**Background**

Turning shops that run rows of lathes build their own loading gantries and pay for their own repairs. They need a two-axis cross linear module: one level axis and one upright axis, sold as bare mechanics. They fit the servos, cables, switches and guards.

**Goals**

- Carry 40 kg at the tool face, accelerating at 3 m/s² on both axes.
- Level stroke of at least 1,800 mm at 1.5 m/s. Upright stroke of at least 900 mm at 0.75 m/s, reaching 900 mm below the girder's top.
- Return to a point within 0.1 mm, approached from the same side.
- Guides last five years at 4,000 h a year and 120 full cycles an hour.
- Survive running into either end at 250 mm/s while homing.
- Every guide can be greased from outside with guns for DIN 71412 nipples (15 mm coupler).
- A fitter can lock the upright axis with its motor off.

**Constraints**

- Girder: flat top 220 mm wide, M8 bolts in two rows 160 mm apart. The upright axis stays 50 mm clear of its front.
- Length up to 2,700 mm, height above the girder's top up to 1,700 mm, mass up to 160 kg without motors.
- Servos: 4 N m, 3,000 rpm, about 6 kg, 19 mm shaft, 95 mm pilot, four screws on a 130 mm circle. The upright one has a brake.
- Gripper: six M8 on 200 x 214 mm, two 8 mm pins 200 mm apart, a 28 mm way for hoses.
- Coolant mist and fine chips.
- 150 a year, at a works cost of up to €3,500.
- The maker is a general machine builder that mills, turns, welds, cuts gears and bends sheet. Foundries, extruders, platers, heat treaters and motion-parts dealers supply it.

**Design reasoning**

## What has to move

I allow 44 kg for the carriage, 40 kg for the upright member, 40 kg of payload and 12 kg of servos: 136 kg on the level axis (X).

- X: 136 x 3 = 408 N, with friction about 470 N.
- Upright axis (Z): 80 x (9.81 + 3) = 1,025 N, with friction about 1,100 N. Holding takes 785 N.

## Reaching down without leaving anything in the lathe

| Choice | Taken | Alternative | Why it loses |
|---|---|---|---|
| Upright axis | Ram sliding through a fixed box | Fixed column with a moving slide | The column hangs 900 mm below the girder all the time |
| Drive | Rack and pinion | Ball screw with 25 mm lead | 1.5 m/s needs 3,600 rpm; the servo stops at 3,000 |
| | | Toothed belt | Stretches under acceleration; if it snaps, the ram drops |
| X rack | In a trough under the saddle | On the beam's front | The pinion's axis would lie 159 mm from the beam's middle, so the saddle would need an overhang to carry the drive |
| Carriage plates | Aluminium, about 22 kg | Steel, about 64 kg | 139 + 42 = 181 kg, over the limit |
| Beam | Extrusion, about 30 kg | Milled from solid | Starts as 108 kg of metal |

The gripper pattern needs a tool plate 250 mm deep. Half the girder, 50 mm of clearance and half that plate make 285 mm; I put the ram 295 mm ahead of the beam's middle.

The beam's length is stroke, saddle and two buffers: 2,020 + 380 + 30 = 2,430 mm. The girder supports it throughout, so a tray 75 mm high is enough.

## One pinion size, two ratios

Both pinions have 25 helical teeth of module 2 and move 166.7 mm a turn. Twenty teeth would give X only 1.33 m/s.

| | X | Z |
|---|---|---|
| Reducer | 5 to 1 | 10 to 1 |
| Speed at 3,000 rpm | 1.67 m/s | 0.83 m/s |
| Pinion torque needed | 12.5 N m | 29 N m |
| Motor torque needed, of 4 N m | 2.5 N m | 2.9 N m |
| Reducer's rated torque | 210 N m | 95 N m |

The ratios can't be swapped: Z at 5 to 1 needs 5.8 N m, and X at 10 to 1 is too slow.

The output bearings are the tighter limit, at 1,750 N at the middle of the shaft. The radial tooth load is 1.07 times the push.

- X: the teeth mesh 87 mm from the flange. 470 x 1.07 x 1.9 = about 950 N.
- Z: they mesh at 47 mm. 1,100 x 1.07 x 1.26 = 1,480 N.
- The helix's end thrust also tilts the shaft and adds up to 5%, which makes about 1,550 N on Z.

The X rack lies on the tray's floor. The short Z pinion would need a pedestal 40 mm higher. That adds metal along the whole beam, and the rack's top would stand 1 mm above the saddle's underside. I take a 91 mm pinion instead.

Each reducer sits on a plate with 10 mm holes for M8 screws, so it shifts 1 mm either way. Push screws set the mesh.

## Keeping a long ram steady

The ram is 100 mm square and 1,490 mm long, with 12 mm walls on the three sides that carry rails. At full reach the tool face is 1,195 mm below the middle of the lowest guide block. Accelerating the payload sideways bends the ram 120 x 1,195³ / (3 x 70,000 x 5,000,000) = about 0.2 mm. An 80 mm ram with the same walls would bend about twice as far.

Nine blocks, three a rail, sit in a plate box. Rails on three sides over-constrain the ram, so a shim of 0.3 to 0.8 mm behind each row makes it run free.

The side plates are also the ribs of the overhang. Without them the 22 mm base plate would tilt enough to swing the tool more than 1 mm.

On X, the block nearest the ram takes 785 x 369/148 x 210/260 = 1.6 kN from ram and payload. Carriage weight and acceleration on one axis at a time bring it to about 2.5 kN, against a rating of 17.8 kN.

## How the pieces are made

| Pieces | Material | Process and what it asks |
|---|---|---|
| Beam, ram | 6063-T6 | Extruded; about 365 m and 224 m a year justify dies. Rail and rack seats are milled afterwards |
| Saddle, box plates, reducer plates, end plates, cap, tool plate, blocks, strikers | 6061-T6 | Milled from plate or bar, anodised; 15 and 22 mm thicknesses recur |
| Racks | C45 | Cut, hardened, ground |
| Pinions | 16MnCr5 | Turned, hobbed, case hardened |
| Pinion washers | C45 | Turned |
| Nut strips | S235 | Sawn, drilled, tapped |
| Shims | 304 | Laser cut |

The rails, blocks, rail clamp, reducers, buffers, grease fittings, keys, pins and screws are bought. Both axes use the same reducer frame and reducer plate.

## Grease, hoses and the customer's cables

Each of the 13 blocks has its own 4 mm tube to an outside nipple: four on the saddle's rear edge, three on the left side plate and six on the right. A 28 mm way runs through cap, ram and tool plate for the gripper. The beam has a T-slot along each side and M5 holes in its rear wall. Saddle, base plate, rear plate and cap have M6 pairs for brackets.

## Stopping and locking

Twelve polyurethane buffers leave 8 mm of stroke above their screw heads. At 250 mm/s I estimate under 6 mm of compression.

A rack doesn't hold a load by itself. A fitter's 12 mm pin goes through the right side plate into one of seven ram holes, 150 mm apart. It bridges a 25 mm gap, so bending governs: 785 x 25 / 170 = 115 MPa, half the 235 MPa at which mild steel yields. The pin is a workshop tool.

If the servo dies between two holes, the pin won't go in, and releasing the brake would drop 80 kg. So a clamp with a hand lever sits on the front Z rail, screwed to a tab of the front plate just above the box, and is meant to hold at any height; the fitter closes it before releasing the brake. I specify 1,200 N, which is 1.5 times the 785 N. Its grip on a greasy rail must still be proved well above the 785 N before the module is sold. The front rail sits 26 mm higher than the other two, so that it stays in the clamp at full reach. The clamp costs money but no stroke.

## Building and repairing it

Rails and rack go onto the beam first, then blocks, saddle, end plates and the X drive. The box is built round the ram on trestles, with one side up at a time. The unit is pinned, lifted by its cap and screwed to the saddle. The Z drive goes in last, from behind, and comes out the same way.

Eight saddle-to-block screws are reached through holes in the base plate; four of these lie under the Z drive and its servo, where there is room only for an angled key. The other eight need the X drive lifted off, and two of them the adjuster block as well.

## Check against the brief

- **Strokes:** met; 2,020 and 1,033 mm between buffers, for 1,800 and 900.
- **Reach:** met; 1,026 mm below the girder's top, for 900.
- **Payload and acceleration:** met by calculation; at most 2.9 of the motor's 4 N m, or about 3.1 with gear losses, and 1,550 of the reducer bearings' 1,750 N.
- **Speeds:** met; 1.67 and 0.83 m/s, for 1.5 and 0.75.
- **Repeatability:** to be tested. Reducer play of 8 arcmin is 0.06 mm at the rack, and mesh clearance adds to it; approaching from one side should take up both.
- **Guide life:** to be tested. The duty is 3.6 m x 120 x 20,000 h = 8,640 km; the worst X block calculates to (17.8/2.5)³ x 50 = 18,000 km. Still to be worked out: both axes accelerating at once, and the Z blocks under tooth load, sideways acceleration and shim preload.
- **Homing stop:** to be tested.
- **Greasing:** met; for the 15 mm coupler, the saddle's nipples stand 30 mm apart and the others in 18 mm recesses.
- **Lock:** met by the pin at seven heights. Between them to be tested; the clamp is specified for 1,200 / 785 = 1.5 times the load, and its grip on a greasy rail isn't proved yet.
- **Length and height:** met; 2,454 mm, and 1,532 mm above the girder's top with the ram raised, of 2,700 and 1,700.
- **Girder clearance:** met; 60 mm at the tool plate, for 50.
- **Mass:** met; first estimated at 130 kg. Adding the groups gives 55 + 44 + 40 = 139 kg, also within the limit of 160 kg.
- **Girder, servo and gripper interfaces:** met; M8 slots 160 mm apart; 19 mm bore, 95 mm pilot, four M8 on 130 mm; six M8 on 200 x 214 mm, two 8 mm pin holes 200 mm apart, 28 mm way.
- **Mist and chips:** to be tested. The blocks have wipers, but rails and racks are open and need cleaning. Caps for the rails' screw holes and scrapers for the racks must be added; the model has neither.
- **Cost:** not costed; suppliers' prices and the maker's own work have to be summed against the €3,500 before release. Extruded sections, the shared reducer frame and plate, and the rack on the tray's floor serve it.

Two limits remain with the user. The buffers can't take a full-speed overrun, so limit switches must act first, and early: on X, braking from full speed at 3 m/s² takes 1.67² / (2 x 3) = 0.46 m, and beyond a centred stroke of 1.8 m only (2.02 - 1.8) / 2 = 0.11 m is left at each end. The control must therefore have slowed the carriage to √(2 x 3 x 0.11) = 0.81 m/s by the end of that stroke. On Z the servo's rated 4 N m gives about 1,400 N, or some 1,970 N on the reducer's bearing scale; the drive must be limited to about 1,200 N of push. The buyer has yet to agree to both.

If a limit switch fails or acts too late, the carriage arrives with up to 136 x 1.67² / 2 = 190 J, and I haven't shown that the end plates keep it on the beam, or the stop blocks the ram in its box. This safeguard is missed. Neither axis may be sold without shock absorbers that take top speed with the servo pushing, within the spare stroke and on parts that bear their force. Their energy and stroke have to be worked out, then the force that follows, and the plates, blocks and screws that carry it. The model doesn't have these shock absorbers and parts; it has only the polyurethane buffers.

design.py (build123d, millimetres) builds the pieces and their assembly, and ends with product, the parts list, where each made piece names the folder of its shop programs. Its other words: bodies: what moves as one, the first standing still; joins: how the copies of a body hold; joints: a tree, each at 0 in the pose drawn; stops: copies that meet at the end of a range; couples: gears, screws, belts and cables; cables: drawn only; order: each copy with the way it comes from, and how far; show: about six seconds of the product at work; stands: false if it is held, hung or bolted down; mounted: what a wall, door or bench holds; part_of: the larger machine; yearly: how many are made in a year; spec: the ratings, loads, sizes and flows of such a product; tools: tool points with their payload. Part 1 of 2:

FILE: design.py
"""Two-axis rack-and-pinion cross module, sold as bare mechanics: the buyer bolts a servo to each reducer."""
import functools
import math

from build123d import *


# ---------------------------------------------------------------- holes and edges
PITCH = {5: 0.8, 6: 1, 8: 1.25, 10: 1.5}  # ISO coarse threads
CORE = {5: 4.2, 6: 5, 8: 6.8, 10: 8.5}  # tap drills
CLEAR = {5: 5.5, 6: 6.6, 8: 9}  # clearance holes
SINK = {5: 10, 6: 11, 8: 14}  # counterbores for ISO 4762 heads
SINK_DEEP = 9  # usual depth of a counterbore
TAP_DEEP = 22  # M8 threads in edges and blocks
TAP_BLIND = 15.5  # blind threads in the faces of thick plates
TAP_RUNOUT = 3  # the tap drill goes this much deeper
DOWEL_D, DOWEL_L, DOWEL_OUT = 8, 20, 8  # ISO 2338 pins, and how far they stand out
DOWEL_TIGHT, DOWEL_SLIP = 7.98, 8.02  # a pin is pressed to the floor of a blind hole, and slips into the other piece
DOWEL_SLOT = 11  # the second pin of a pair enters a slot, so that their distance may stray
DOWEL_PILOT, REAM_RUNOUT = 7.8, 0.5  # drilled so before reaming, and this much deeper
EDGE, CORNER_R = 0.5, 1  # broken edges and lead-ins; the corners of plates
PLATE, THICK_PLATE = 15, 22

# ---------------------------------------------------------------- size 20 profile rails: low blocks on Z; those of X are of standard height
RAIL_W, RAIL_WAIST, RAIL_H = 20, 14.6, {"X": 17.5, "Z": 15.5}
RAIL_PITCH, RAIL_END = 60, 30
RAIL_HOLE, RAIL_SINK, RAIL_SINK_DEEP = 6, 9.5, 8.5
BLOCK_H, BLOCK_GAP = {"X": 30, "Z": 28}, {"X": 4.6, "Z": 6}  # top and underside above the rail's seat
BLOCK_W, BLOCK_L, BLOCK_STEEL_L = {"X": 44, "Z": 42}, {"X": 77.5, "Z": 69}, {"X": 50.5, "Z": 48}
BLOCK_HOLES, BLOCK_THREAD = {"X": (36, 32), "Z": (32, 32)}, {"X": 6, "Z": 7}  # four M5, along and across; their depth
BLOCK_PORT = 6  # the grease port in its end cap, below the top
RAIL_CLAMP_L, RAIL_CLAMP_W, RAIL_CLAMP_PITCH = 24, 60, 15  # hand clamp for a Z rail, as high as a Z block; four M5 on a square
LEVER_AXIS, LEVER_HUB_D, LEVER_OUT, LEVER_ARM_D, LEVER_L = 17, 13, 14, 8, 40  # its lever; the axis is above the rail's seat

# ---------------------------------------------------------------- greasing: each block is piped to a nipple of its own on the carriage's outside
ELBOW_W, ELBOW_KNEE, ELBOW_REACH, ELBOW_THREAD = 10, 7, 14, 4.5  # body; the tube's axis over its seat; the mouth from its thread's axis
TUBE_D, TUBE_BEND, GREASE_BORE = 4, 20, 2.5
PORT_THREAD = 7.5  # M6
X_PORTS, X_PORT_Y, X_PORT_Z = (65, 35, 95, 125), 91, 13  # drilled up into the saddle, and in from its rear edge; in the order of the blocks
X_PORT_PAST = 5  # each of these two holes goes so far past the other's axis
Z_PORT_Y, Z_PORT_DROP = {"front": -33, "side": 75}, 15  # through the side plates: from the ram's middle, and below the block's elbow
Z_PORT_SINK, Z_PORT_SINK_DEEP = 18, 4  # room for a grease gun's 15 mm coupler

# ---------------------------------------------------------------- grease nipple M6, DIN 71412 A
GREASE_NIPPLE_D = 6  # thread, major diameter
GREASE_NIPPLE_DEEP = 5.5  # length of the thread
GREASE_NIPPLE_AF = 7  # hexagon, across flats
GREASE_NIPPLE_BODY = 3  # height of the hexagon
GREASE_NIPPLE_ANGLE = 0  # the head's lean from the thread's axis
GREASE_NIPPLE_Z = 3  # height at which the head's axis leaves the thread's
GREASE_NIPPLE_OUT = 0  # along the head's axis to its foot
GREASE_NIPPLE_HEAD = 6.5  # diameter of the head's bead, which the coupler grips

# ---------------------------------------------------------------- helical rack and pinion, module 2
MODULE, PRESSURE_ANGLE = 2, 20
HELIX = 19 + 31 / 60 + 42 / 3600  # right hand on the rack, left hand on the pinion
BACKLASH = 0.1  # taken off the pinion's teeth
TOOTH_PITCH = math.pi * MODULE / math.cos(math.radians(HELIX))
RACK_W, RACK_PITCH_LINE, RACK_HOLE_BACK = 24, 22, 8  # square section; pitch line and holes from its back
RACK_HOLE_PITCH, RACK_HOLE, RACK_SINK_DEEP = 125, 7, 8
PINION_TEETH, PINION_FACE = 25, 25
PINION_R = PINION_TEETH * TOOTH_PITCH / (2 * math.pi)
PINION_L, PINION_HUB_D = {"X": 91, "Z": 51}, 44  # the long hub of X reaches down into the trough; the loaded teeth of Z sit on the shaft
PINION_WELL_D, PINION_WELL = 32, {"X": 42, "Z": 2}  # room for the end washer and screw
PINION_CHAMFER, PINION_FILLET, PINION_LIFT = 1, 0.8, 2  # outer and inner corners; gap to the rack's seat
END_WASHER_D, END_WASHER_T, END_WASHER_HOLE = 30, 6, 10.5  # draws the pinion against the shaft's shoulder
LOCK_WASHER = (10.7, 16.6, 2.5)  # DIN 25201 wedge-lock pair under the end screw
KEY_W, KEY_H, KEY_L, KEY_IN_SHAFT, KEY_IN_HUB = 8, 7, 40, 4, 3.3  # DIN 6885 A

# ---------------------------------------------------------------- T-slots: opening, lip, width and depth of the room
RAIL_SLOT = (5.6, 3, 13, 7)  # these two are extruded shut and milled open with their seats; the room lets the strip follow the opening
RACK_SLOT = (6.6, 3, 15, 7.5)
MOUNT_SLOT = (8.2, 4.5, 16.4, 7.7)  # takes the nuts of slot 8 profiles
RAIL_STRIP, RACK_STRIP = (10, 5), (12, 6)  # flat bar of the nut strips
STRIP_END = 8  # from a nut strip's last hole to its end
VOID_R = 2

# ---------------------------------------------------------------- beam
BEAM_L, BEAM_W, BEAM_H = 2430, 220, 75
BEAM_Z = 480  # underside above the tool face; the flat section is bolted along its length to the buyer's girder
BEAM_WALL, BEAM_FLOOR = 10, 17
TROUGH_W = 112
RAIL_Y, RAIL_SEAT, SHOULDER = 74, 50, 2
RAIL_FLOAT = 0.3  # the rear rail lies against its shoulder, the front one is set parallel to it
RACK_BACK_Y, LEDGE_H = 48.5, 23  # the ledge that the rack lies against
SIDE_SLOT_Z, GROOVE_Z, GROOVE_W = 15, (33, 52), 2
FOOT_SLOT_Y = 80
BEAM_PORTS = [(side * y, z) for side in (-1, 1) for y, z in ((98, 42), (59, 11))]  # screw ports
PEDESTAL_VOID = [(60, 19), (68, 19), (71, 16), (94, 16), (94, 27), (106, 27), (106, 34), (90, 34), (88, 36), (60, 36)]
FLOOR_VOIDS, FLOOR_VOID_W, FLOOR_VOID_H = (-38, -10, 18), 24, 9
TRAY_HOLES, TRAY_HOLE_Z = [200 * k for k in range(-5, 6)], 63  # M5 in the rear wall
X_RAIL_L = 2400
X_RAIL_X = (BEAM_L - X_RAIL_L) / 2  # their middle; the rails start at the right end plate
X_RACK_L = 2250
X_RACK_X = BEAM_L / 2 - X_RACK_L  # its left end; it too starts at the right end plate
END_PLATE_H, END_PLATE_T = 95, 12
X_BUFFERS = [(-62, 82), (62, 82)]

# ---------------------------------------------------------------- carriage; x from the middle of the box, y from the middle of the beam
BOX_X, RAM_Y = -84, -295
SADDLE_L = 380
X_BLOCKS = [(x, y) for x in (-50, 210) for y in (-RAIL_Y, RAIL_Y)]
X_BLOCK_SINK = 7
STRIKER_L, STRIKER_W, STRIKER_H = 144, 15, 10  # a bar under each end of the saddle, so that the buffers' whole tips land
STRIKER_SCREWS = (-48, 48)  # M6
X_DRIVE_X = 205
PINION_PASS = 72  # hole that the pinion goes through
DRIVE_PLATE_W, DRIVE_PLATE_L = 116, 180
DRIVE_SCREWS = [(x, y) for x in (-42, 42) for y in (-77, 77)]
DRIVE_FLOAT_HOLE = 10  # lets the plate shift to set the mesh
JACK_HOLES = [(0, -78), (0, 78)]  # M6, to lift the plate off
PILOT_SEAT_DEEP = 5
ADJUSTER_L, ADJUSTER_W, ADJUSTER_H, ADJUSTER_SINK = 86, 18, 14, 6
ADJUSTER_SCREWS, PUSH_SCREWS = (-35, 35), (-22, 22)
ADJUSTER_Y = (ADJUSTER_W - BEAM_W) / 2
BASE_W, BASE_FRONT = 230, -395
BASE_SCREWS = [(x, y) for x in (-55, 55) for y in (-RAIL_Y, 0, RAIL_Y)]
BASE_DOWELS = [(0, -90), (0, 90)]
KEY_HOLE = 10  # through the base plate, over each screw of the left blocks
WINDOW_W, WINDOW_L, WINDOW_Y, WINDOW_R = 136, 170, -277, 12  # for the ram
BOX_W, BOX_H = 180, 275
BOX_SCREWS = [BOX_H / 2 + 70 * (k - 1.5) for k in range(4)]
BOX_SCREW_X = 82
BOX_DOWELS = [BOX_H / 2 + y for y in (-70, 70)]  # the front plate is pinned to the left plate, and the rear plate to both side plates
Z_BLOCKS = [BOX_H / 2 + 93 * k for k in (-1, 0, 1)]  # on the front rail; the same on the side rails
SHIM_T, SHIM_HOLE = 0.5, 6  # between each row of Z blocks and its plate; chosen from 0.3 to 0.8 so that the ram runs free
RAIL_CLAMP_Z, CLAMP_TAB_H = 291, 310  # middle of the rail clamp, and top of the front plate's tab that carries it, above the box's foot
SIDE_TOP_END = -90  # rear end of the side plates' top edges
SIDE_FOOT_END, SIDE_TOE_H = 100, 40  # from there they slope down to the base
SIDE_SCREWS, SIDE_DOWELS = [-295 + 90 * k for k in range(5)], (-358, 88)
FIXING_PITCH = 30  # pairs of M6 for the brackets of the buyer's cable chains, switches and flags
SADDLE_FIXING_X, REAR_FIXING_Z = 165, 255  # in the saddle's rear edge, and the rear plate; the base plate's pair is centred in its rear edge

# ---------------------------------------------------------------- ram; x and y from its middle, z from its foot
RAM_W, RAM_L, RAM_Z = 100, 1490, PLATE
RAM_SEAT_DEEP, RAM_SEAT_W, RAM_CORNER = 3.5, 20.1, 1.5
RAM_WALL, RAM_PAD, RAM_WEB = 4, 12, 3  # the back and the rib; the three walls that take rails and M8; the webs
RAM_BOSS_W, RAM_BOSS_DEEP = 22, 17  # round each rail's T-slot
RAM_DOWELS = [(-43, -43), (43, -43)]  # in its foot; they locate the tool plate
Z_RACK_BACK_X, Z_RACK_SEAT = -40, 75  # the rack lies on a hollow rib of the ram's back, close under the rear plate
RIB_ROOM_FROM = 34  # where the left wall thins toward the rib
LOCK_D, LOCK_Y = 12.5, 30  # a fitter's 12 x 60 detent pin, through the right side plate into the ram, locks Z
LOCK_HEIGHTS = [150 * k for k in range(-3, 4)]  # the places in the stroke at which it goes in
CABLE_WAY, CABLE_WAY_D = (-20, 26), 28  # through cap, ram and tool plate, for the gripper's hoses and cable
Z_RACK_L, Z_RACK_TOP = 1250, 1390
Z_RAIL_L, Z_RAIL_TOP = 1340, 1419
FRONT_RAIL_LIFT = 26  # the front rail sits higher, so that it stays in its clamp at full reach
CAP_L, CAP_T = 130, 20
CAP_FIXING, CAP_EYE = (35, 50), (0, 50)  # a pair of M6; M10 for the eye bolt that lifts the locked Z unit
STOP_W, STOP_H, STOP_SINK = 42, 65, 14  # the blocks that join cap and tool plate to the ram
STOP_TIES = [(x, y) for x in (-25, 25) for y in (15, 50)]  # M8 into the ram's wall
STOP_SCREWS = (-40, 40)  # M8 from the plate
STOP_BUFFERS, STOP_BUFFER_OUT = (-39, 39), 31
STOP_WAYS, FOOT_WAY = [(1, 0), (-1, 0)], (0, -1)  # right and left at both ends; in front at the foot
TOOL_W, TOOL_L = 230, 250
TOOL_HOLES = [(x, y) for x in (-100, 0, 100) for y in (-107, 107)]  # M8 for the gripper
TOOL_DOWELS, TOOL_DOWEL_DEEP = [(-100, 0), (100, 0)], 10  # 8 H7 from below
BUFFER_D, BUFFER_TIP_D, BUFFER_H, BUFFER_SEAT = 22, 16, 15, 4
BUFFER_HOLE, BUFFER_SINK, BUFFER_WASHER = 5.3, 10, 12  # the button head of its screw stays 8 mm under the tip

# ---------------------------------------------------------------- planetary reducer of the 115 frame; z from its flange
FLANGE_W, FLANGE_T, FLANGE_CIRCLE, FLANGE_CORNER = 115, 12, 130, 6
PILOT_D, PILOT_H, PILOT_PLAY = 110, 4, 0.04
SHAFT_D, SHAFT_L, SHAFT_SHOULDER, SHAFT_THREAD, SHAFT_PLAY = 25, 55, 7, 22, 0.01
NECK_D, NECK_TOP = 104, 32
BODY_D, BODY_TOP, BAND_D, BAND_TOP = 112, 82, 116, 100
ADAPTER_W, ADAPTER_FOOT, ADAPTER_TOP, ADAPTER_CORNER = 120, 126, 165, 7
ADAPTER_FLARE = 20  # height of the turned cone under its corners
MOTOR_PILOT_D, MOTOR_PILOT_DEEP, MOTOR_SHAFT_D = 95, 5, 19  # face of a 110 frame servo, with M8 on the flange's circle
CAVITY_D, ACCESS_D, ACCESS_X, ACCESS_Z, PLUG_L = 88, 15, -12, 137, 8
CAVITY_SCREWS, CAVITY_SCREW_L = 52, 10  # four M5 on a square in the adapter's floor
GEAR_ROOM_D, SPIGOT = 92, 8
RING_D, RING_SEAT_D, GEAR_FOOT, GEAR_FACE = 86.4, 100, 54, 24
GEARING = {"X": (24, 36, 96), "Z": (12, 48, 108)}  # teeth of sun, planet and ring: 5 to 1 and 10 to 1
REDUCER_TORQUE = {"X": 210, "Z": 95}  # rated, N m at the output
CARRIER_D, CHEEK_T, PLANET_PIN_D, POST_D, POST_R = 78, 8, 14, 10, 32
REDUCER_RADIAL = 1750  # rated, N at the middle of the shaft
JOURNAL_D, BEARING_D, BEARING_W = 35, 72, 17  # 6207
BALL_D, BALLS, RING_T = 11, 9, 5
OUTPUT_BEARINGS, INPUT_BEARING = (4, 23), 97
SEAL_D, SEAL_W, SEAL_GRIP, SEALS = 52, 7, 0.3, (-4, 115)  # DIN 3760
CLAMP_D, CLAMP_H = 48, 18

# ---------------------------------------------------------------- places that follow from the sizes
DOWEL_IN, DOWEL_SEAT = DOWEL_L - DOWEL_OUT, DOWEL_OUT + 2
SADDLE_Z = BEAM_Z + RAIL_SEAT + BLOCK_H["X"]
BASE_Z = SADDLE_Z + THICK_PLATE
BOX_Z = BASE_Z + THICK_PLATE
SEAT_R = RAM_W / 2 - RAM_SEAT_DEEP  # the rails' seats from the ram's middle
BOX_INNER = SEAT_R + BLOCK_H["Z"] + SHIM_T
SIDE_X = BOX_INNER + PLATE / 2
SIDE_FRONT = RAM_Y - BOX_INNER
DRIVE_REACH = {a: SHAFT_SHOULDER + PINION_L[a] + PINION_LIFT for a in "XZ"}  # from a reducer's flange to the rack's seat
MESH = RACK_PITCH_LINE + PINION_R  # from the rack's back to the pinion's axis
Z_DRIVE_X = Z_RACK_BACK_X + MESH
PUSH_Y = RAM_Y + Z_RACK_SEAT + DRIVE_REACH["Z"] - PLATE / 2
REAR_PLATE_Y = PUSH_Y - PLATE
X_RACK_SLOT_Y = RACK_BACK_Y - RACK_HOLE_BACK
Z_RACK_SLOT_X = Z_RACK_BACK_X + RACK_HOLE_BACK
RIB_X, RIB_TOP = Z_RACK_BACK_X + RACK_W, Z_RACK_SEAT + RAM_SEAT_DEEP  # the rib's free side, and the top of its shoulder
STOP_X, CAP_W = (RAM_W + STOP_W) / 2, RAM_W + 2 * STOP_W
STRIKER_X = [(STRIKER_W - BASE_W) / 2, SADDLE_L - (STRIKER_W + BASE_W) / 2]
X_RANGE = [BUFFER_H - BEAM_L / 2 - (BOX_X - BASE_W / 2), BEAM_L / 2 - BUFFER_H - (BOX_X - BASE_W / 2 + SADDLE_L)]
Z_RANGE = [BOX_Z + BOX_H - (RAM_Z + RAM_L - STOP_H - BUFFER_H), BASE_Z - (RAM_Z + STOP_H + BUFFER_H)]


def fours(centres, along, across=None):
    """Four holes on a rectangle or a square round each centre."""
    return [(x + a * along / 2, y + b * (across or along) / 2) for x, y in centres for a in (-1, 1) for b in (-1, 1)]


def row(count, pitch):
    """Places along a line, centred on zero."""
    return [(k - (count - 1) / 2) * pitch for k in range(count)]


def rack_holes(length):
    return [(length / 2 + x, RACK_PITCH_LINE - RACK_HOLE_BACK) for x in row(length // RACK_HOLE_PITCH, RACK_HOLE_PITCH)]


def rail_holes(length):
    """From the rail's middle; the pitch starts at its +x end."""
    return [length / 2 - RAIL_END - k * RAIL_PITCH for k in range(length // RAIL_PITCH)]


def plate_screws(ways):
    """Where an end plate of the ram is screwed to the blocks on these sides."""
    return [(x * STOP_X - y * along, y * STOP_X + x * along) for x, y in ways for along in STOP_SCREWS]


X_RAIL_HOLES, Z_RAIL_HOLES = rail_holes(X_RAIL_L), rail_holes(Z_RAIL_L)
STRIPS = {  # section, thread, holes; each slot of the beam takes two in a row
    "X rail strip": (RAIL_STRIP, 5, row(len(X_RAIL_HOLES) // 2, RAIL_PITCH)),
    "Z rail strip": (RAIL_STRIP, 5, row(len(Z_RAIL_HOLES), RAIL_PITCH)),
    "X rack strip": (RACK_STRIP, 6, row(X_RACK_L // RACK_HOLE_PITCH // 2, RACK_HOLE_PITCH)),
    "Z rack strip": (RACK_STRIP, 6, row(Z_RACK_L // RACK_HOLE_PITCH, RACK_HOLE_PITCH)),
}
FIXING = row(2, FIXING_PITCH)
SADDLE_BLOCK_HOLES = fours(X_BLOCKS, *BLOCK_HOLES["X"])
SADDLE_STRIKER_HOLES = [(x, y) for x in STRIKER_X for y in STRIKER_SCREWS]
SADDLE_PORTS = [(x, X_PORT_Y) for x in X_PORTS]
SADDLE_NIPPLES = [(x, BEAM_W / 2, X_PORT_Z) for x in X_PORTS]
PORT_UP, PORT_IN = X_PORT_Z + X_PORT_PAST, BEAM_W / 2 - X_PORT_Y + X_PORT_PAST
SADDLE_FIXINGS, BASE_FIXINGS = [[(middle + x, BEAM_W / 2, THICK_PLATE / 2) for x in FIXING] for middle in (SADDLE_FIXING_X, 0)]
BASE_KEY_HOLES = [(x, y) for x, y in SADDLE_BLOCK_HOLES if x < 0]
SADDLE_DRIVE_HOLES = [(X_DRIVE_X + x, y) for x, y in DRIVE_SCREWS]
SADDLE_ADJUSTER_HOLES = [(X_DRIVE_X + x, ADJUSTER_Y) for x in ADJUSTER_SCREWS]
BASE_SIDE_HOLES = [(x, y) for x in (-SIDE_X, SIDE_X) for y in SIDE_SCREWS]
BASE_SIDE_DOWELS = [(-SIDE_X, y) for y in SIDE_DOWELS]
FRONT_EDGE_HOLES = [(x, y) for x in (-BOX_SCREW_X, BOX_SCREW_X) for y in BOX_SCREWS]
FRONT_BLOCK_HOLES = fours([(0, y) for y in Z_BLOCKS], *BLOCK_HOLES["Z"])
FRONT_CLAMP_HOLES = fours([(0, RAIL_CLAMP_Z)], RAIL_CLAMP_PITCH)
FRONT_DOWELS = [(-BOX_SCREW_X, y) for y in BOX_DOWELS]
SHIM_L, SHIM_HOLES = Z_BLOCKS[-1] - Z_BLOCKS[0] + BLOCK_STEEL_L["Z"], fours([(z - BOX_H / 2, 0) for z in Z_BLOCKS], *BLOCK_HOLES["Z"])
SIDE_OUTLINE = [(SIDE_FRONT, 0), (SIDE_FOOT_END, 0), (SIDE_FOOT_END, SIDE_TOE_H), (SIDE_TOP_END, BOX_H), (SIDE_FRONT, BOX_H)]
SIDE_BLOCK_HOLES = fours([(RAM_Y, y) for y in Z_BLOCKS], *BLOCK_HOLES["Z"])
SIDE_REAR_HOLES = [(REAR_PLATE_Y, y) for y in BOX_SCREWS]
SIDE_REAR_DOWELS = [(REAR_PLATE_Y, y) for y in BOX_DOWELS]
SIDE_PORTS = {rail: [(RAM_Y + y, z + BLOCK_L["Z"] / 2 + ELBOW_KNEE - Z_PORT_DROP) for z in Z_BLOCKS] for rail, y in Z_PORT_Y.items()}
SIDE_LOCK_HOLE = (RAM_Y + LOCK_Y, BOX_H / 2)
SIDE_PUSH_HOLES = [(PUSH_Y, BOX_H / 2 + y) for y in PUSH_SCREWS]
REAR_DRIVE = (-Z_DRIVE_X, BOX_H / 2)  # as seen from behind
REAR_DRIVE_HOLES = [(REAR_DRIVE[0] + x, REAR_DRIVE[1] + y) for x, y in DRIVE_SCREWS]
REAR_FIXINGS = [(x, REAR_FIXING_Z) for x in FIXING]
FLANGE_HOLES, CAVITY_HOLES = fours([(0, 0)], FLANGE_CIRCLE / math.sqrt(2)), fours([(0, 0)], CAVITY_SCREWS)
CAP_FIXINGS = [(CAP_FIXING[0] + x, CAP_FIXING[1]) for x in FIXING]
RAM_LOCK_HOLES = [(RAM_W / 2, LOCK_Y, BOX_Z + BOX_H / 2 - RAM_Z - z) for z in LOCK_HEIGHTS]
CAP_HOLES, TOOL_BLOCK_HOLES = plate_screws(STOP_WAYS), plate_screws([*STOP_WAYS, FOOT_WAY])
RAM_TIES = [((x * RAM_W / 2 - y * along, y * RAM_W / 2 + x * along, abs(end - z)), (x, y, 0))  # place and outward way
            for end, ways in ((0, [*STOP_WAYS, FOOT_WAY]), (RAM_L, STOP_WAYS)) for x, y in ways for along, z in STOP_TIES]
UP = (Align.CENTER, Align.CENTER, Align.MIN)


# ================================================================ features
def facing(at, normal):
    return Location(Plane(origin=at, z_dir=normal))


def on_top(points, z):
    return [Pos(x, y, z) for x, y in points]


def on_underside(points, z=0):
    return [Pos(x, y, z) * Rot(180, 0, 0) for x, y in points]


def break_edges(builder):
    """Rounds the outline's corners, and chamfers all edges of the lowest and the highest face."""
    rim = builder.faces().filter_by(Plane.XY).sort_by(Axis.Z)[0].outer_wire()
    fillet([edge for edge in builder.edges().filter_by(Axis.Z) if rim.distance_to(edge) < EDGE], CORNER_R)
    faces = builder.faces().filter_by(Plane.XY).sort_by(Axis.Z)
    chamfer(faces[0].edges() + faces[-1].edges(), EDGE)


def counterbore(places, size, deep=SINK_DEEP):
    with Locations(*places):
        CounterBoreHole(CLEAR[size] / 2, SINK[size] / 2, deep)


def tap(places, size, deep=None, drilled=None):
    """Tapped holes; through, if no depth is given."""
    with Locations(*places):
        Hole(size / 2, deep)
        if deep:
            Hole(CORE[size] / 2, drilled or deep + TAP_RUNOUT)


def ream(places, d, deep):
    """Blind dowel holes with a lead-in."""
    with Locations(*places):
        CounterSinkHole(d / 2, DOWEL_D / 2 + EDGE, deep, 90)
        Hole(DOWEL_PILOT / 2, deep + REAM_RUNOUT)


def dowel_seats(hole, slot):
    """A hole and a slot for two pins that stand in a row along the slot's y."""
    ream([hole], DOWEL_SLIP, DOWEL_SEAT)
    with BuildSketch(Plane(slot)) as oblong:
        SlotOverall(DOWEL_SLOT, DOWEL_SLIP, rotation=90)
    extrude(oblong.sketch, amount=-DOWEL_SEAT, mode=Mode.SUBTRACT)


def grease_ports(points):
    """Through a side plate: a sunk nipple goes in from outside, and an elbow from inside."""
    with Locations(*on_top(points, PLATE)):
        CounterBoreHole(6 / 2, Z_PORT_SINK / 2, Z_PORT_SINK_DEEP)


def t_slot(at, turn, slot, shut=False):
    """Cuts a T-slot into a section; unturned, it opens toward +y."""
    opening, lip, wide, deep = slot
    with Locations(Location(at, turn)):
        if not shut:
            Rectangle(opening, 2 * (lip + 1), mode=Mode.SUBTRACT)
        with Locations((0, -lip - deep / 2)):
            Rectangle(wide, deep, mode=Mode.SUBTRACT)


def gear_outline(module, teeth, pressure, tip, root, thin):
    """Involute teeth between two radii, the first centred on +x, each thinner than its gap by twice thin."""
    radius, involute = module * teeth / 2, lambda a: math.tan(a) - a
    base = radius * math.cos(math.radians(pressure))
    half = lambda r: math.degrees((math.pi * module / 2 - thin) / (2 * radius) + involute(math.radians(pressure)) - involute(math.acos(min(base / r, 1))))
    polar = lambda r, a: (r * math.cos(math.radians(a)), r * math.sin(math.radians(a)))
    radii, step = [root + (tip - root) * k / 5 for k in range(6)], 360 / teeth
    with BuildLine() as tooth:
        Spline(*[polar(r, -half(r)) for r in radii])
        ThreePointArc(polar(tip, -half(tip)), (tip, 0), polar(tip, half(tip)))
        Spline(*[polar(r, half(r)) for r in radii[::-1]])
        ThreePointArc(polar(root, half(root)), polar(root, step / 2), polar(root, step - half(root)))
    return Face(Wire([edge.rotate(Axis.Z, step * k) for k in range(teeth) for edge in tooth.edges()]))


# ================================================================ beam
def beam_section(stock=0):
    """The beam's extruded section; stock is what the rail and rack seats carry before they are milled."""
    wall, trough, rail_edge = BEAM_W / 2 - BEAM_WALL, TROUGH_W / 2, RAIL_Y + RAIL_W / 2 - stock
    seat, shoulder, rack_edge = RAIL_SEAT + stock, RAIL_SEAT + SHOULDER, RACK_BACK_Y - stock
    pad = [(RACK_BACK_Y - RACK_W, BEAM_FLOOR + stock), (RACK_BACK_Y - RACK_W, BEAM_FLOOR)] if stock else []
    with BuildSketch() as section:
        Polygon((-BEAM_W / 2, 0), (BEAM_W / 2, 0), (BEAM_W / 2, BEAM_H), (wall, BEAM_H), (wall, shoulder), (rail_edge, shoulder), (rail_edge, seat),
                (trough, seat), (trough, LEDGE_H), (rack_edge, LEDGE_H), (rack_edge, BEAM_FLOOR + stock), *pad, (-trough, BEAM_FLOOR), (-trough, seat),
                (-rail_edge - RAIL_FLOAT, seat), (-rail_edge - RAIL_FLOAT, shoulder), (-wall, shoulder), (-wall, BEAM_H), (-BEAM_W / 2, BEAM_H), align=None)
        fillet(section.vertices().group_by(Axis.Y)[0] + section.vertices().group_by(Axis.Y)[-1], 1)
        t_slot((X_RACK_SLOT_Y, BEAM_FLOOR), 0, RACK_SLOT, shut=stock > 0)
        for side in (-1, 1):
            t_slot((side * RAIL_Y, RAIL_SEAT), 0, RAIL_SLOT, shut=stock > 0)
            t_slot((side * FOOT_SLOT_Y, 0), 180, MOUNT_SLOT)
            t_slot((side * BEAM_W / 2, SIDE_SLOT_Z), -90 * side, MOUNT_SLOT)
            with Locations(*[(side * BEAM_W / 2, z) for z in GROOVE_Z]):
                RegularPolygon(GROOVE_W / 2, 4, mode=Mode.SUBTRACT)
        with BuildSketch(mode=Mode.SUBTRACT) as voids:
            Polygon(*PEDESTAL_VOID, align=None)
            mirror(about=Plane.YZ)
            with Locations(*[(y, BEAM_FLOOR / 2) for y in FLOOR_VOIDS]):
                Rectangle(FLOOR_VOID_W, FLOOR_VOID_H)
            fillet(voids.vertices(), VOID_R - 0.5)
        with Locations(*BEAM_PORTS):
            Circle(CORE[8] / 2, mode=Mode.SUBTRACT)
    return section.sketch


def make_beam():
    with BuildPart() as beam:
        extrude(Plane.YZ * beam_section(), amount=BEAM_L / 2, both=True)
        tap([facing((end * BEAM_L / 2, y, z), (end, 0, 0)) for end in (-1, 1) for y, z in BEAM_PORTS], 8, TAP_DEEP + 2)
        with Locations(*[facing((x, BEAM_W / 2, TRAY_HOLE_Z), (0, 1, 0)) for x in TRAY_HOLES]):
            Hole(5 / 2, BEAM_WALL + 1)
    return beam.part


def make_end_plate():
    with BuildPart() as plate:
        Box(BEAM_W, END_PLATE_H, END_PLATE_T, align=(Align.CENTER, Align.MIN, Align.MIN))
        break_edges(plate)
        counterbore(on_top(BEAM_PORTS, END_PLATE_T), 8, SINK_DEEP - 1)
        tap(on_top(X_BUFFERS, END_PLATE_T), 5)
    return plate.part


def make_strip(name):
    """A nut strip: its face on z = 0 bears on the lips of a T-slot."""
    (wide, thick), size, holes = STRIPS[name]
    with BuildPart() as strip:
        Box(2 * (holes[-1] + STRIP_END), wide, thick, align=(Align.CENTER, Align.CENTER, Align.MAX))
        tap([Pos(x, 0, 0) for x in holes], size)
    return strip.part


def make_x_rail_strip():
    return make_strip("X rail strip")


def make_z_rail_strip():
    return make_strip("Z rail strip")


def make_x_rack_strip():
    return make_strip("X rack strip")


def make_z_rack_strip():
    return make_strip("Z rack strip")


# ================================================================ rack and pinion
def make_rack(length):
    """Seat on z = 0, pitch line on y = 0, teeth toward -y. At mid-height a gap is centred on x = 0."""
    lean, flank = math.tan(math.radians(HELIX)), math.tan(math.radians(PRESSURE_ANGLE)) / math.cos(math.radians(HELIX))
    tip, root = -MODULE, 1.25 * MODULE
    mouth, floor = TOOTH_PITCH / 4 - tip * flank, TOOTH_PITCH / 4 - root * flank
    gap = ((-mouth, tip), (-floor, root), (floor, root), (mouth, tip))
    teeth = [(k * TOOTH_PITCH + x, y) for k in range(-1, round(length / TOOTH_PITCH) + 3) for x, y in gap]
    with BuildPart() as rack:
        with BuildSketch(Plane(origin=(-lean * RACK_W / 2, 0, 0))):
            Polygon(*teeth, (teeth[-1][0], RACK_PITCH_LINE), (teeth[0][0], RACK_PITCH_LINE), align=None)
        extrude(amount=RACK_W * math.hypot(1, lean), dir=Vector(lean, 0, 1).normalized())
        Box(length, 3 * RACK_W, 3 * RACK_W, align=(Align.MIN, Align.CENTER, Align.CENTER), mode=Mode.INTERSECT)
        with Locations(*on_top(rack_holes(length), RACK_W)):
            CounterBoreHole(RACK_HOLE / 2, SINK[6] / 2, RACK_SINK_DEEP, RACK_W)
    return rack.part


def make_x_rack():
    return make_rack(X_RACK_L)


def make_z_rack():
    return make_rack(Z_RACK_L)


def pinion_twist(z):
    return -math.degrees(z * math.tan(math.radians(HELIX)) / PINION_R)


def pinion_of(axis):
    """Toothed end on z = 0; the hub reaches up to the shoulder of the reducer's shaft."""
    tip, hub, bore, well, c = PINION_R + MODULE, PINION_HUB_D / 2, SHAFT_D / 2, PINION_WELL_D / 2, PINION_CHAMFER
    length, floor = PINION_L[axis], PINION_WELL[axis]
    pressure = math.degrees(math.atan(math.tan(math.radians(PRESSURE_ANGLE)) / math.cos(math.radians(HELIX))))
    teeth = gear_outline(TOOTH_PITCH / math.pi, PINION_TEETH, pressure, tip + 0.3, PINION_R - 1.25 * MODULE, BACKLASH)
    with BuildPart() as pinion:
        add(Solid.extrude_linear_with_rotation(teeth, (0, 0, 0), (0, 0, PINION_FACE), pinion_twist(PINION_FACE)))
        Cylinder(hub + 2 * PINION_FILLET, length, align=UP)
        with BuildSketch(Plane.XZ) as blank:
            Polygon((well, c), (well + c, 0), (tip - c, 0), (tip, c), (tip, PINION_FACE - c), (tip - c, PINION_FACE), (hub, PINION_FACE), (hub, length - c),
                    (hub - c, length), (bore + c, length), (bore, length - c), (bore, floor), (well, floor), align=None)
            fillet([v for v in blank.vertices() if (v.X, v.Y) in ((hub, PINION_FACE), (well, floor))], PINION_FILLET)
        revolve(axis=Axis.Z, mode=Mode.INTERSECT)
        Box(bore + KEY_IN_HUB, KEY_W, length, align=(Align.MIN, Align.CENTER, Align.MIN), mode=Mode.SUBTRACT)  # DIN 6885 keyway
    return pinion.part


def make_pinion():
    return pinion_of("X")


def make_z_pinion():
    return pinion_of("Z")


def make_pinion_washer():
    with BuildPart() as washer:
        Cylinder(END_WASHER_D / 2, END_WASHER_T, align=UP)
        Hole(END_WASHER_HOLE / 2)
        chamfer(washer.faces().sort_by(Axis.Z)[-1].edges(), EDGE)
    return washer.part


# ================================================================ carriage
def make_saddle():
    with BuildPart() as saddle:
        with Locations((-BASE_W / 2, 0, 0)):
            Box(SADDLE_L, BEAM_W, THICK_PLATE, align=(Align.MIN, Align.CENTER, Align.MIN))
        with Locations((X_DRIVE_X, 0, THICK_PLATE)):
            Hole(PINION_PASS / 2)
        break_edges(saddle)
        counterbore(on_top(SADDLE_BLOCK_HOLES, THICK_PLATE), 5, X_BLOCK_SINK)
        tap(on_top(BASE_SCREWS + SADDLE_DRIVE_HOLES, THICK_PLATE), 8, TAP_BLIND)
        tap(on_top(SADDLE_ADJUSTER_HOLES, THICK_PLATE), 5, TAP_BLIND)
        ream(on_top(BASE_DOWELS, THICK_PLATE), DOWEL_TIGHT, DOWEL_IN)
        tap(on_underside(SADDLE_STRIKER_HOLES) + [facing(at, (0, 1, 0)) for at in SADDLE_FIXINGS], 6, TAP_BLIND)
        tap(on_underside(SADDLE_PORTS), 6, PORT_THREAD, PORT_UP)
        tap([facing(at, (0, 1, 0)) for at in SADDLE_NIPPLES], 6, PORT_THREAD, PORT_IN)
    return saddle.part


def make_striker():
    with BuildPart() as bar:
        Box(STRIKER_L, STRIKER_W, STRIKER_H, align=UP)
        break_edges(bar)
        with Locations(*[(x, 0, STRIKER_H) for x in STRIKER_SCREWS]):
            Hole(CLEAR[6] / 2)
    return bar.part


def make_base_plate():
    with BuildPart() as plate:
        with BuildSketch():
            with Locations((0, BASE_FRONT)):
                Rectangle(BASE_W, BEAM_W / 2 - BASE_FRONT, align=(Align.CENTER, Align.MIN))
            with Locations((0, WINDOW_Y)):
                RectangleRounded(WINDOW_W, WINDOW_L, WINDOW_R, mode=Mode.SUBTRACT)
        extrude(amount=THICK_PLATE)
        break_edges(plate)
        counterbore(on_top(BASE_SCREWS, THICK_PLATE), 8)
        counterbore(on_underside(BASE_SIDE_HOLES), 8)
        dowel_seats(*on_top(BASE_SIDE_DOWELS, THICK_PLATE))
        dowel_seats(*on_underside(BASE_DOWELS))
        with Locations(*on_top(BASE_KEY_HOLES, THICK_PLATE)):
            Hole(KEY_HOLE / 2)
        tap([facing(at, (0, 1, 0)) for at in BASE_FIXINGS], 6, TAP_BLIND)
    return plate.part


def make_front_plate():
    with BuildPart() as plate:
        with BuildSketch():
            Rectangle(BOX_W, BOX_H, align=(Align.CENTER, Align.MIN))
            Rectangle(RAIL_CLAMP_W, CLAMP_TAB_H, align=(Align.CENTER, Align.MIN))  # the tab leaves the clamp's lever room to swing
        extrude(amount=PLATE)
        break_edges(plate)
        counterbore(on_top(FRONT_EDGE_HOLES, PLATE), 8)
        counterbore(on_top(FRONT_BLOCK_HOLES + FRONT_CLAMP_HOLES, PLATE), 5)
        dowel_seats(*on_underside(FRONT_DOWELS))
    return plate.part


def side_plate():
    """What both side plates have, in the hand of the right one; the outer face is up."""
    with BuildPart() as plate:
        with BuildSketch():
            Polygon(*SIDE_OUTLINE, align=None)
        extrude(amount=PLATE)
        break_edges(plate)
        counterbore(on_top(SIDE_BLOCK_HOLES, PLATE), 5)
        counterbore(on_top(SIDE_REAR_HOLES, PLATE), 8)
        dowel_seats(*on_underside(SIDE_REAR_DOWELS))
        grease_ports(SIDE_PORTS["side"])
        tap([facing((SIDE_FRONT, y, BOX_SCREW_X - BOX_INNER), (-1, 0, 0)) for y in BOX_SCREWS], 8, TAP_DEEP)
        tap([facing((x, 0, PLATE / 2), (0, -1, 0)) for x in SIDE_SCREWS], 8, TAP_DEEP)
    return plate.part


def make_right_side_plate():
    with BuildPart() as plate:
        add(side_plate())
        tap(on_top(SIDE_PUSH_HOLES, PLATE), 6)  # for the screws that set the mesh of Z
        grease_ports(SIDE_PORTS["front"])
        with Locations((*SIDE_LOCK_HOLE, PLATE)):
            Hole(LOCK_D / 2)
    return plate.part


def make_left_side_plate():
    """The datum of the box: base, front and rear plate are pinned to it, and the rear plate spaces the right one from it."""
    with BuildPart() as plate:
        add(side_plate())
        ream([facing((x, 0, PLATE / 2), (0, -1, 0)) for x in SIDE_DOWELS], DOWEL_TIGHT, DOWEL_IN)
        ream([facing((SIDE_FRONT, y, BOX_SCREW_X - BOX_INNER), (-1, 0, 0)) for y in BOX_DOWELS], DOWEL_TIGHT, DOWEL_IN)
        mirror(about=Plane.YZ, mode=Mode.REPLACE)
    return plate.part


def make_block_shim():
    with BuildPart() as shim:
        with BuildSketch():
            RectangleRounded(SHIM_L, BLOCK_W["Z"], CORNER_R)
            with Locations(*SHIM_HOLES):
                Circle(SHIM_HOLE / 2, mode=Mode.SUBTRACT)
        extrude(amount=SHIM_T)
    return shim.part


def make_clamp_shim():
    """As thick as the shim of the front blocks."""
    with BuildPart() as shim:
        with BuildSketch():
            RectangleRounded(RAIL_CLAMP_L, RAIL_CLAMP_W, CORNER_R)
            with Locations(*fours([(0, 0)], RAIL_CLAMP_PITCH)):
                Circle(SHIM_HOLE / 2, mode=Mode.SUBTRACT)
        extrude(amount=SHIM_T)
    return shim.part


def make_rear_plate():
    edges = lambda heights: [facing((side * BOX_INNER, y, PLATE / 2), (side, 0, 0)) for side in (-1, 1) for y in heights]
    with BuildPart() as plate:
        Box(2 * BOX_INNER, BOX_H, PLATE, align=(Align.CENTER, Align.MIN, Align.MIN))
        with Locations((*REAR_DRIVE, PLATE)):
            Hole(PINION_PASS / 2)
        break_edges(plate)
        tap(on_top(REAR_DRIVE_HOLES, PLATE), 8)
        tap(on_top(REAR_FIXINGS, PLATE), 6)
        tap(edges(BOX_SCREWS), 8, TAP_DEEP)
        ream(edges(BOX_DOWELS), DOWEL_TIGHT, DOWEL_IN)
    return plate.part


def make_reducer_plate():
    with BuildPart() as plate:
        Box(DRIVE_PLATE_W, DRIVE_PLATE_L, PLATE, align=UP)
        with Locations((0, 0, PLATE)):
            CounterBoreHole(PINION_PASS / 2, PILOT_D / 2, PILOT_SEAT_DEEP)  # seat for the pilot of a 115 frame reducer
        break_edges(plate)
        with Locations(*on_top(DRIVE_SCREWS, PLATE)):
            Hole(DRIVE_FLOAT_HOLE / 2)
        tap(on_top(FLANGE_HOLES, PLATE), 8)
        tap(on_top(JACK_HOLES, PLATE), 6)
    return plate.part


def make_adjuster_block():
    with BuildPart() as block:
        Box(ADJUSTER_L, ADJUSTER_W, ADJUSTER_H, align=UP)
        break_edges(block)
        counterbore([Pos(x, 0, ADJUSTER_H) for x in ADJUSTER_SCREWS], 5, ADJUSTER_SINK)
        tap([facing((x, -ADJUSTER_W / 2, ADJUSTER_H / 2), (0, -1, 0)) for x in PUSH_SCREWS], 6)
    return block.part


# ================================================================ ram
def ram_section(stock=0):
    """The ram's extruded section; stock is what its four seats carry before they are milled."""
    half, pad, back = RAM_W / 2, RAM_W / 2 - RAM_PAD, RAM_W / 2 - RAM_WALL
    rib_roof = Z_RACK_SEAT - RACK_SLOT[1] - RACK_SLOT[3] - RAM_WALL
    with BuildSketch() as section:
        Polygon((-half, -half), (half, -half), (half, half), (RIB_X, half), (RIB_X, RIB_TOP), (-half, RIB_TOP), align=None)
        fillet(section.vertices(), RAM_CORNER)
        with BuildSketch(mode=Mode.SUBTRACT) as voids:
            Polygon((-pad, -pad), (pad, -pad), (pad, back), (RIB_X - RAM_WALL, back), (RIB_X - RAM_WALL, rib_roof), (-back, rib_roof),
                    (-back, RIB_ROOM_FROM), (-pad, RIB_ROOM_FROM), align=None)
            Rectangle(RAM_W, RAM_WEB, mode=Mode.SUBTRACT)
            Rectangle(RAM_WEB, RAM_W, mode=Mode.SUBTRACT)
            with PolarLocations(half, 3, start_angle=180, angular_range=270):
                Rectangle(2 * RAM_BOSS_DEEP, RAM_BOSS_W, mode=Mode.SUBTRACT)
            fillet(voids.vertices(), VOID_R)
        for turn in (90, 180, 270):
            seat = Rot(0, 0, turn) * Pos(0, SEAT_R)
            with Locations(seat * Pos(0, stock)):
                Rectangle(RAM_SEAT_W - 2 * stock, 2 * RAM_SEAT_DEEP, align=(Align.CENTER, Align.MIN), mode=Mode.SUBTRACT)
            t_slot(seat.position, turn, RAIL_SLOT, shut=stock > 0)
        with Locations((Z_RACK_BACK_X + stock, Z_RACK_SEAT + stock)):
            Rectangle(RAM_W, 2 * RAM_SEAT_DEEP, align=Align.MIN, mode=Mode.SUBTRACT)
        t_slot((Z_RACK_SLOT_X, Z_RACK_SEAT), 0, RACK_SLOT, shut=stock > 0)
    return section.sketch


def make_ram():
    with BuildPart() as ram:
        extrude(ram_section(), amount=RAM_L)
        with Locations(*[facing(at, way) for at, way in RAM_TIES]):
            Hole(8 / 2, RAM_PAD + 1)
        with Locations(*[facing(at, (1, 0, 0)) for at in RAM_LOCK_HOLES]):
            Hole(LOCK_D / 2, RAM_PAD + 1)
        ream(on_underside(RAM_DOWELS), DOWEL_TIGHT, DOWEL_IN)
    return ram.part


def make_cap():
    with BuildPart() as cap:
        Box(CAP_W, CAP_L, CAP_T, align=UP)
        with Locations((*CABLE_WAY, CAP_T)):
            Hole(CABLE_WAY_D / 2)
        break_edges(cap)
        counterbore(on_top(CAP_HOLES, CAP_T), 8)
        tap(on_top(CAP_FIXINGS, CAP_T), 6)
        tap(on_top([CAP_EYE], CAP_T), 10)
    return cap.part


def make_tool_plate():
    with BuildPart() as plate:
        Box(TOOL_W, TOOL_L, PLATE, align=UP)
        with Locations((*CABLE_WAY, PLATE)):
            Hole(CABLE_WAY_D / 2)
        break_edges(plate)
        counterbore(on_underside(TOOL_BLOCK_HOLES), 8)
        tap(on_underside(TOOL_HOLES), 8)
        ream(on_underside(TOOL_DOWELS), DOWEL_D, TOOL_DOWEL_DEEP)
        dowel_seats(*[at * Rot(0, 0, 90) for at in on_top(RAM_DOWELS, PLATE)])
    return plate.part


def make_foot_block():
    """Lies against the ram with z = 0, and stands on the tool plate with y = 0."""
    with BuildPart() as block:
        Box(RAM_W, STOP_H, STOP_W, align=(Align.CENTER, Align.MIN, Align.MIN))
        break_edges(block)
        counterbore(on_top(STOP_TIES, STOP_W), 8, STOP_SINK)
        tap([facing((x, 0, STOP_W / 2), (0, -1, 0)) for x in STOP_SCREWS], 8, TAP_DEEP)
    return block.part


def make_stop_block():
    """A foot block that carries two buffers."""
    with BuildPart() as block:
        add(make_foot_block())
        tap([facing((x, STOP_H, STOP_BUFFER_OUT), (0, 1, 0)) for x in STOP_BUFFERS], 5, TAP_BLIND)
    return block.part


# ================================================================ bought: fasteners
@functools.cache
def make_screw(d, length):
    """ISO 4762 socket cap screw."""
    head, key = {5: (8.5, 4), 6: (10, 5), 8: (13, 6), 10: (16, 8)}[d]
    with BuildPart() as screw:
        Cylinder(head / 2, d, align=UP)
        chamfer(screw.edges().sort_by(Axis.Z)[-1], d / 10)
        Cylinder(d / 2, length, align=(Align.CENTER, Align.CENTER, Align.MAX))
        chamfer(screw.edges().sort_by(Axis.Z)[0], 0.6)
        with BuildSketch(Plane.XY.offset(d)):
            RegularPolygon(key / 2, 6, major_radius=False)
        extrude(amount=-0.55 * d, mode=Mode.SUBTRACT)
    return screw.part


@functools.cache
def make_button_screw(d, length):
    """ISO 7380 button head screw."""
    head, high, key = {5: (9.5, 2.75, 3), 8: (14, 4.4, 5)}[d]
    with BuildPart() as screw:
        with BuildSketch(Plane.XZ):
            with BuildLine():
                rim, crown = (head / 2, 0.15 * high), (0.7 * key, high)
                Polyline(crown, (0, high), (0, -length), (d / 2 - 0.6, -length), (d / 2, 0.6 - length), (d / 2, 0), (head / 2, 0), rim)
                RadiusArc(rim, crown, -0.6 * head)
            make_face()
        revolve(axis=Axis.Z)
        with BuildSketch(Plane.XY.offset(high)):
            RegularPolygon(key / 2, 6, major_radius=False)
        extrude(amount=-0.7 * high, mode=Mode.SUBTRACT)
    return screw.part


@functools.cache
def make_set_screw(length):
    """ISO 4026 M6."""
    with BuildPart() as screw:
        Cylinder(6 / 2, length, align=(Align.CENTER, Align.CENTER, Align.MAX))
        chamfer(screw.edges().sort_by(Axis.Z)[0], 0.6)
        with BuildSketch():
            RegularPolygon(3 / 2, 6, major_radius=False)
        extrude(amount=-3.5, mode=Mode.SUBTRACT)
    return screw.part


def make_lock_nut():
    """ISO 4035 M6."""
    with BuildPart() as nut:
        with BuildSketch():
            RegularPolygon(10 / 2, 6, major_radius=False)
            Circle(6 / 2, mode=Mode.SUBTRACT)
        extrude(amount=3)
    return nut.part


def make_washer(hole, outside, thick):
    with BuildPart() as washer:
        Cylinder(outside / 2, thick, align=UP)
        Hole(hole / 2)
    return washer.part


def make_dowel():
    with BuildPart() as pin:
        Cylinder(DOWEL_D / 2, DOWEL_L, align=UP)
        chamfer(pin.edges().filter_by(GeomType.CIRCLE), 0.8)
    return pin.part


def make_key():
    with BuildPart() as key:
        with BuildSketch():
            SlotOverall(KEY_L, KEY_W)
        extrude(amount=KEY_H)
        chamfer(key.faces().sort_by(Axis.Z)[0].edges() + key.faces().sort_by(Axis.Z)[-1].edges(), 0.3)
    return key.part


def make_buffer():
    with BuildPart() as buffer:
        Cone(BUFFER_D / 2, BUFFER_TIP_D / 2, BUFFER_H, align=UP)
        fillet(buffer.edges().group_by(Axis.Z)[-1], 1)
        with Locations((0, 0, BUFFER_H)):
            CounterBoreHole(BUFFER_HOLE / 2, BUFFER_SINK / 2, BUFFER_H - BUFFER_SEAT)
        with Locations((0, 0, BUFFER_SEAT - 1)):
            Cylinder(BUFFER_WASHER / 2, 1, align=UP, mode=Mode.SUBTRACT)  # its washer is moulded in
    return buffer.part


def make_grease_nipple_nipple():
    lean = math.radians(GREASE_NIPPLE_ANGLE)
    along = (math.sin(lean), 0, math.cos(lean))
    with BuildPart() as nipple:
        Cylinder(GREASE_NIPPLE_D / 2, GREASE_NIPPLE_DEEP, align=(Align.CENTER, Align.CENTER, Align.MAX))
        chamfer(nipple.edges().group_by(Axis.Z)[0], 0.6)
        with BuildSketch():
            RegularPolygon(GREASE_NIPPLE_AF / 2, 6, major_radius=False, rotation=30)  # a flat faces +x
        extrude(amount=GREASE_NIPPLE_BODY)
        with BuildSketch(Plane(origin=(0, 0, GREASE_NIPPLE_Z), x_dir=(along[2], 0, -along[0]), z_dir=(0, -1, 0))):  # half the head
            f = GREASE_NIPPLE_OUT
            Polygon((0, 0), (3, 0), (3, f), (2.45, f + 1.4), (2.45, f + 2.8), (GREASE_NIPPLE_HEAD / 2, f + 3.8), (GREASE_NIPPLE_HEAD / 2, f + 4.9), (1.6, f + 7.5), (0, f + 7.5), align=None)
        revolve(axis=Axis((0, 0, GREASE_NIPPLE_Z), along))
        with Locations(Plane(origin=(0, 0, GREASE_NIPPLE_Z), x_dir=(along[2], 0, -along[0]), z_dir=along).offset(GREASE_NIPPLE_OUT + 7.5)):
            Cylinder(1, 1, mode=Mode.SUBTRACT)
            with Locations((0, 0, -0.9)):
                Sphere(0.9)  # the ball that closes it
        with Locations((0, 0, -GREASE_NIPPLE_DEEP)):
            Cylinder(1.25, GREASE_NIPPLE_DEEP + GREASE_NIPPLE_Z, align=(Align.CENTER, Align.CENTER, Align.MIN), mode=Mode.SUBTRACT)
    return nipple.part


def make_elbow():
    """Its M6 thread points to -z, and the tube goes in from +x."""
    with BuildPart() as elbow:
        Cylinder(6 / 2, ELBOW_THREAD, align=(Align.CENTER, Align.CENTER, Align.MAX))
        Box(ELBOW_W, ELBOW_W, ELBOW_KNEE + ELBOW_W / 2, align=UP)
        with Locations(facing((ELBOW_REACH, 0, ELBOW_KNEE), (1, 0, 0))):
            Cylinder(TUBE_D, ELBOW_REACH, align=(Align.CENTER, Align.CENTER, Align.MAX))
            CounterBoreHole(GREASE_BORE / 2, TUBE_D / 2, ELBOW_REACH - TUBE_D, ELBOW_REACH + 2)
        with Locations(*on_underside([(0, 0)], -ELBOW_THREAD)):
            Hole(GREASE_BORE / 2 - 0.25, ELBOW_THREAD + ELBOW_KNEE)
    return elbow.part

# ================================================================ bought: guides
def rail_section(axis, play=0):
    w, n, h = RAIL_W / 2 + play, RAIL_WAIST / 2 + play, RAIL_H[axis]
    with BuildSketch(Plane.YZ) as section:
        Polygon((0, -play), (w, -play), (w, h * 0.45), (n, h * 0.58), (n, h * 0.68), (w, h * 0.8), (w, h * 0.95 + play), (w - h * 0.05, h + play), (0, h + play), align=None)
        mirror(about=Plane.YZ)
    return section.sketch


def make_rail(axis, length):
    with BuildPart() as rail:
        extrude(rail_section(axis), amount=length / 2, both=True)
        with Locations(*[(x, 0, RAIL_H[axis]) for x in rail_holes(length)]):
            CounterBoreHole(RAIL_HOLE / 2, RAIL_SINK / 2, RAIL_SINK_DEEP)
    return rail.part


def make_rail_clamp():
    """Sits on a Z rail like a block; its lever is on the -y side and points to +x."""
    top, gap = BLOCK_H["Z"], BLOCK_GAP["Z"]
    with BuildPart() as clamp:
        with Locations((0, 0, gap)):
            Box(RAIL_CLAMP_L, RAIL_CLAMP_W, top - gap, align=UP)
        extrude(rail_section("Z", 0.15), amount=RAIL_CLAMP_L, both=True, mode=Mode.SUBTRACT)  # the open jaws clear the rail
        with Locations(*on_top(fours([(0, 0)], RAIL_CLAMP_PITCH), top)):
            Hole(5 / 2, BLOCK_THREAD["Z"])
        with Locations(facing((0, -RAIL_CLAMP_W / 2, LEVER_AXIS), (0, -1, 0))):
            Cylinder(LEVER_HUB_D / 2, LEVER_OUT, align=UP)
        with Locations(facing((0, -RAIL_CLAMP_W / 2 - LEVER_OUT / 2 - 1, LEVER_AXIS), (1, 0, 0))):
            Cylinder(LEVER_ARM_D / 2, LEVER_L, align=UP)
    return clamp.part


def make_block(axis):
    long, wide, top, gap = BLOCK_L[axis], BLOCK_W[axis], BLOCK_H[axis], BLOCK_GAP[axis]
    with BuildPart() as block:
        with Locations((0, 0, gap)):
            Box(BLOCK_STEEL_L[axis], wide, top - gap, align=UP)
            chamfer(block.edges().filter_by(Axis.X).group_by(Axis.Z)[-1], 0.6)
            Box(long, wide - 1, top - gap - 1, align=UP)  # end caps and wipers
        extrude(rail_section(axis, 0.15), amount=long, both=True, mode=Mode.SUBTRACT)  # preloaded balls fill this gap
        with Locations(*on_top(fours([(0, 0)], *BLOCK_HOLES[axis]), top)):
            Hole(5 / 2, BLOCK_THREAD[axis])
        with Locations(facing((long / 2, 0, top - BLOCK_PORT), (1, 0, 0))):
            Hole(6 / 2, PORT_THREAD)
    return block.part


# ================================================================ bought: planetary reducer
def planetary(axis):
    """Module, ratio and the radius of the planets' circle."""
    sun, planet, ring = GEARING[axis]
    return RING_D / ring, 1 + ring / sun, RING_D / ring * (sun + planet) / 2


def stub_teeth(axis, teeth):
    module = planetary(axis)[0]
    return gear_outline(module, teeth, PRESSURE_ANGLE, module * (teeth / 2 + 0.8), module * (teeth / 2 - 1.1), 0.08)


def make_reducer_flange():
    with BuildPart() as flange:
        Box(FLANGE_W, FLANGE_W, FLANGE_T, align=UP)
        chamfer(flange.edges().filter_by(Axis.Z), FLANGE_CORNER)
        with BuildSketch(Plane.XZ):
            pilot = (PILOT_D - PILOT_PLAY) / 2
            Polygon((0, -PILOT_H), (pilot - EDGE, -PILOT_H), (pilot, EDGE - PILOT_H), (pilot, 1), (NECK_D / 2, 1), (NECK_D / 2, NECK_TOP),
                    (GEAR_ROOM_D / 2, NECK_TOP), (GEAR_ROOM_D / 2, NECK_TOP + SPIGOT), (0, NECK_TOP + SPIGOT), align=None)
        revolve(axis=Axis.Z)
        Hole(SEAL_D / 2)
        with Locations(*[(0, 0, z) for z in OUTPUT_BEARINGS]):
            Cylinder(BEARING_D / 2, BEARING_W, align=UP, mode=Mode.SUBTRACT)
        with Locations(*on_top(FLANGE_HOLES, FLANGE_T)):
            Hole(CLEAR[8] / 2)
    return flange.part


def make_reducer_body():
    with BuildPart() as body:
        with BuildSketch(Plane.XZ):
            room, seat = GEAR_ROOM_D / 2, RING_SEAT_D / 2
            Polygon((room, NECK_TOP), (BODY_D / 2 - 1, NECK_TOP), (BODY_D / 2, NECK_TOP + 1), (BODY_D / 2, BODY_TOP - 2), (BAND_D / 2, BODY_TOP), (BAND_D / 2, BAND_TOP),
                    (room, BAND_TOP), (room, GEAR_FOOT + GEAR_FACE), (seat, GEAR_FOOT + GEAR_FACE), (seat, GEAR_FOOT), (room, GEAR_FOOT), align=None)
        revolve(axis=Axis.Z)
    return body.part


def make_reducer_ring_gear(axis):
    module, teeth = planetary(axis)[0], GEARING[axis][2]
    gaps = gear_outline(module, teeth, PRESSURE_ANGLE, module * (teeth / 2 + 1.1), module * (teeth / 2 - 0.8), -0.08)
    with BuildPart() as ring:
        extrude(Pos(0, 0, GEAR_FOOT) * Face(Wire.make_circle(RING_SEAT_D / 2), [gaps.outer_wire()]), amount=GEAR_FACE, dir=(0, 0, 1), clean=False)
    return ring.part
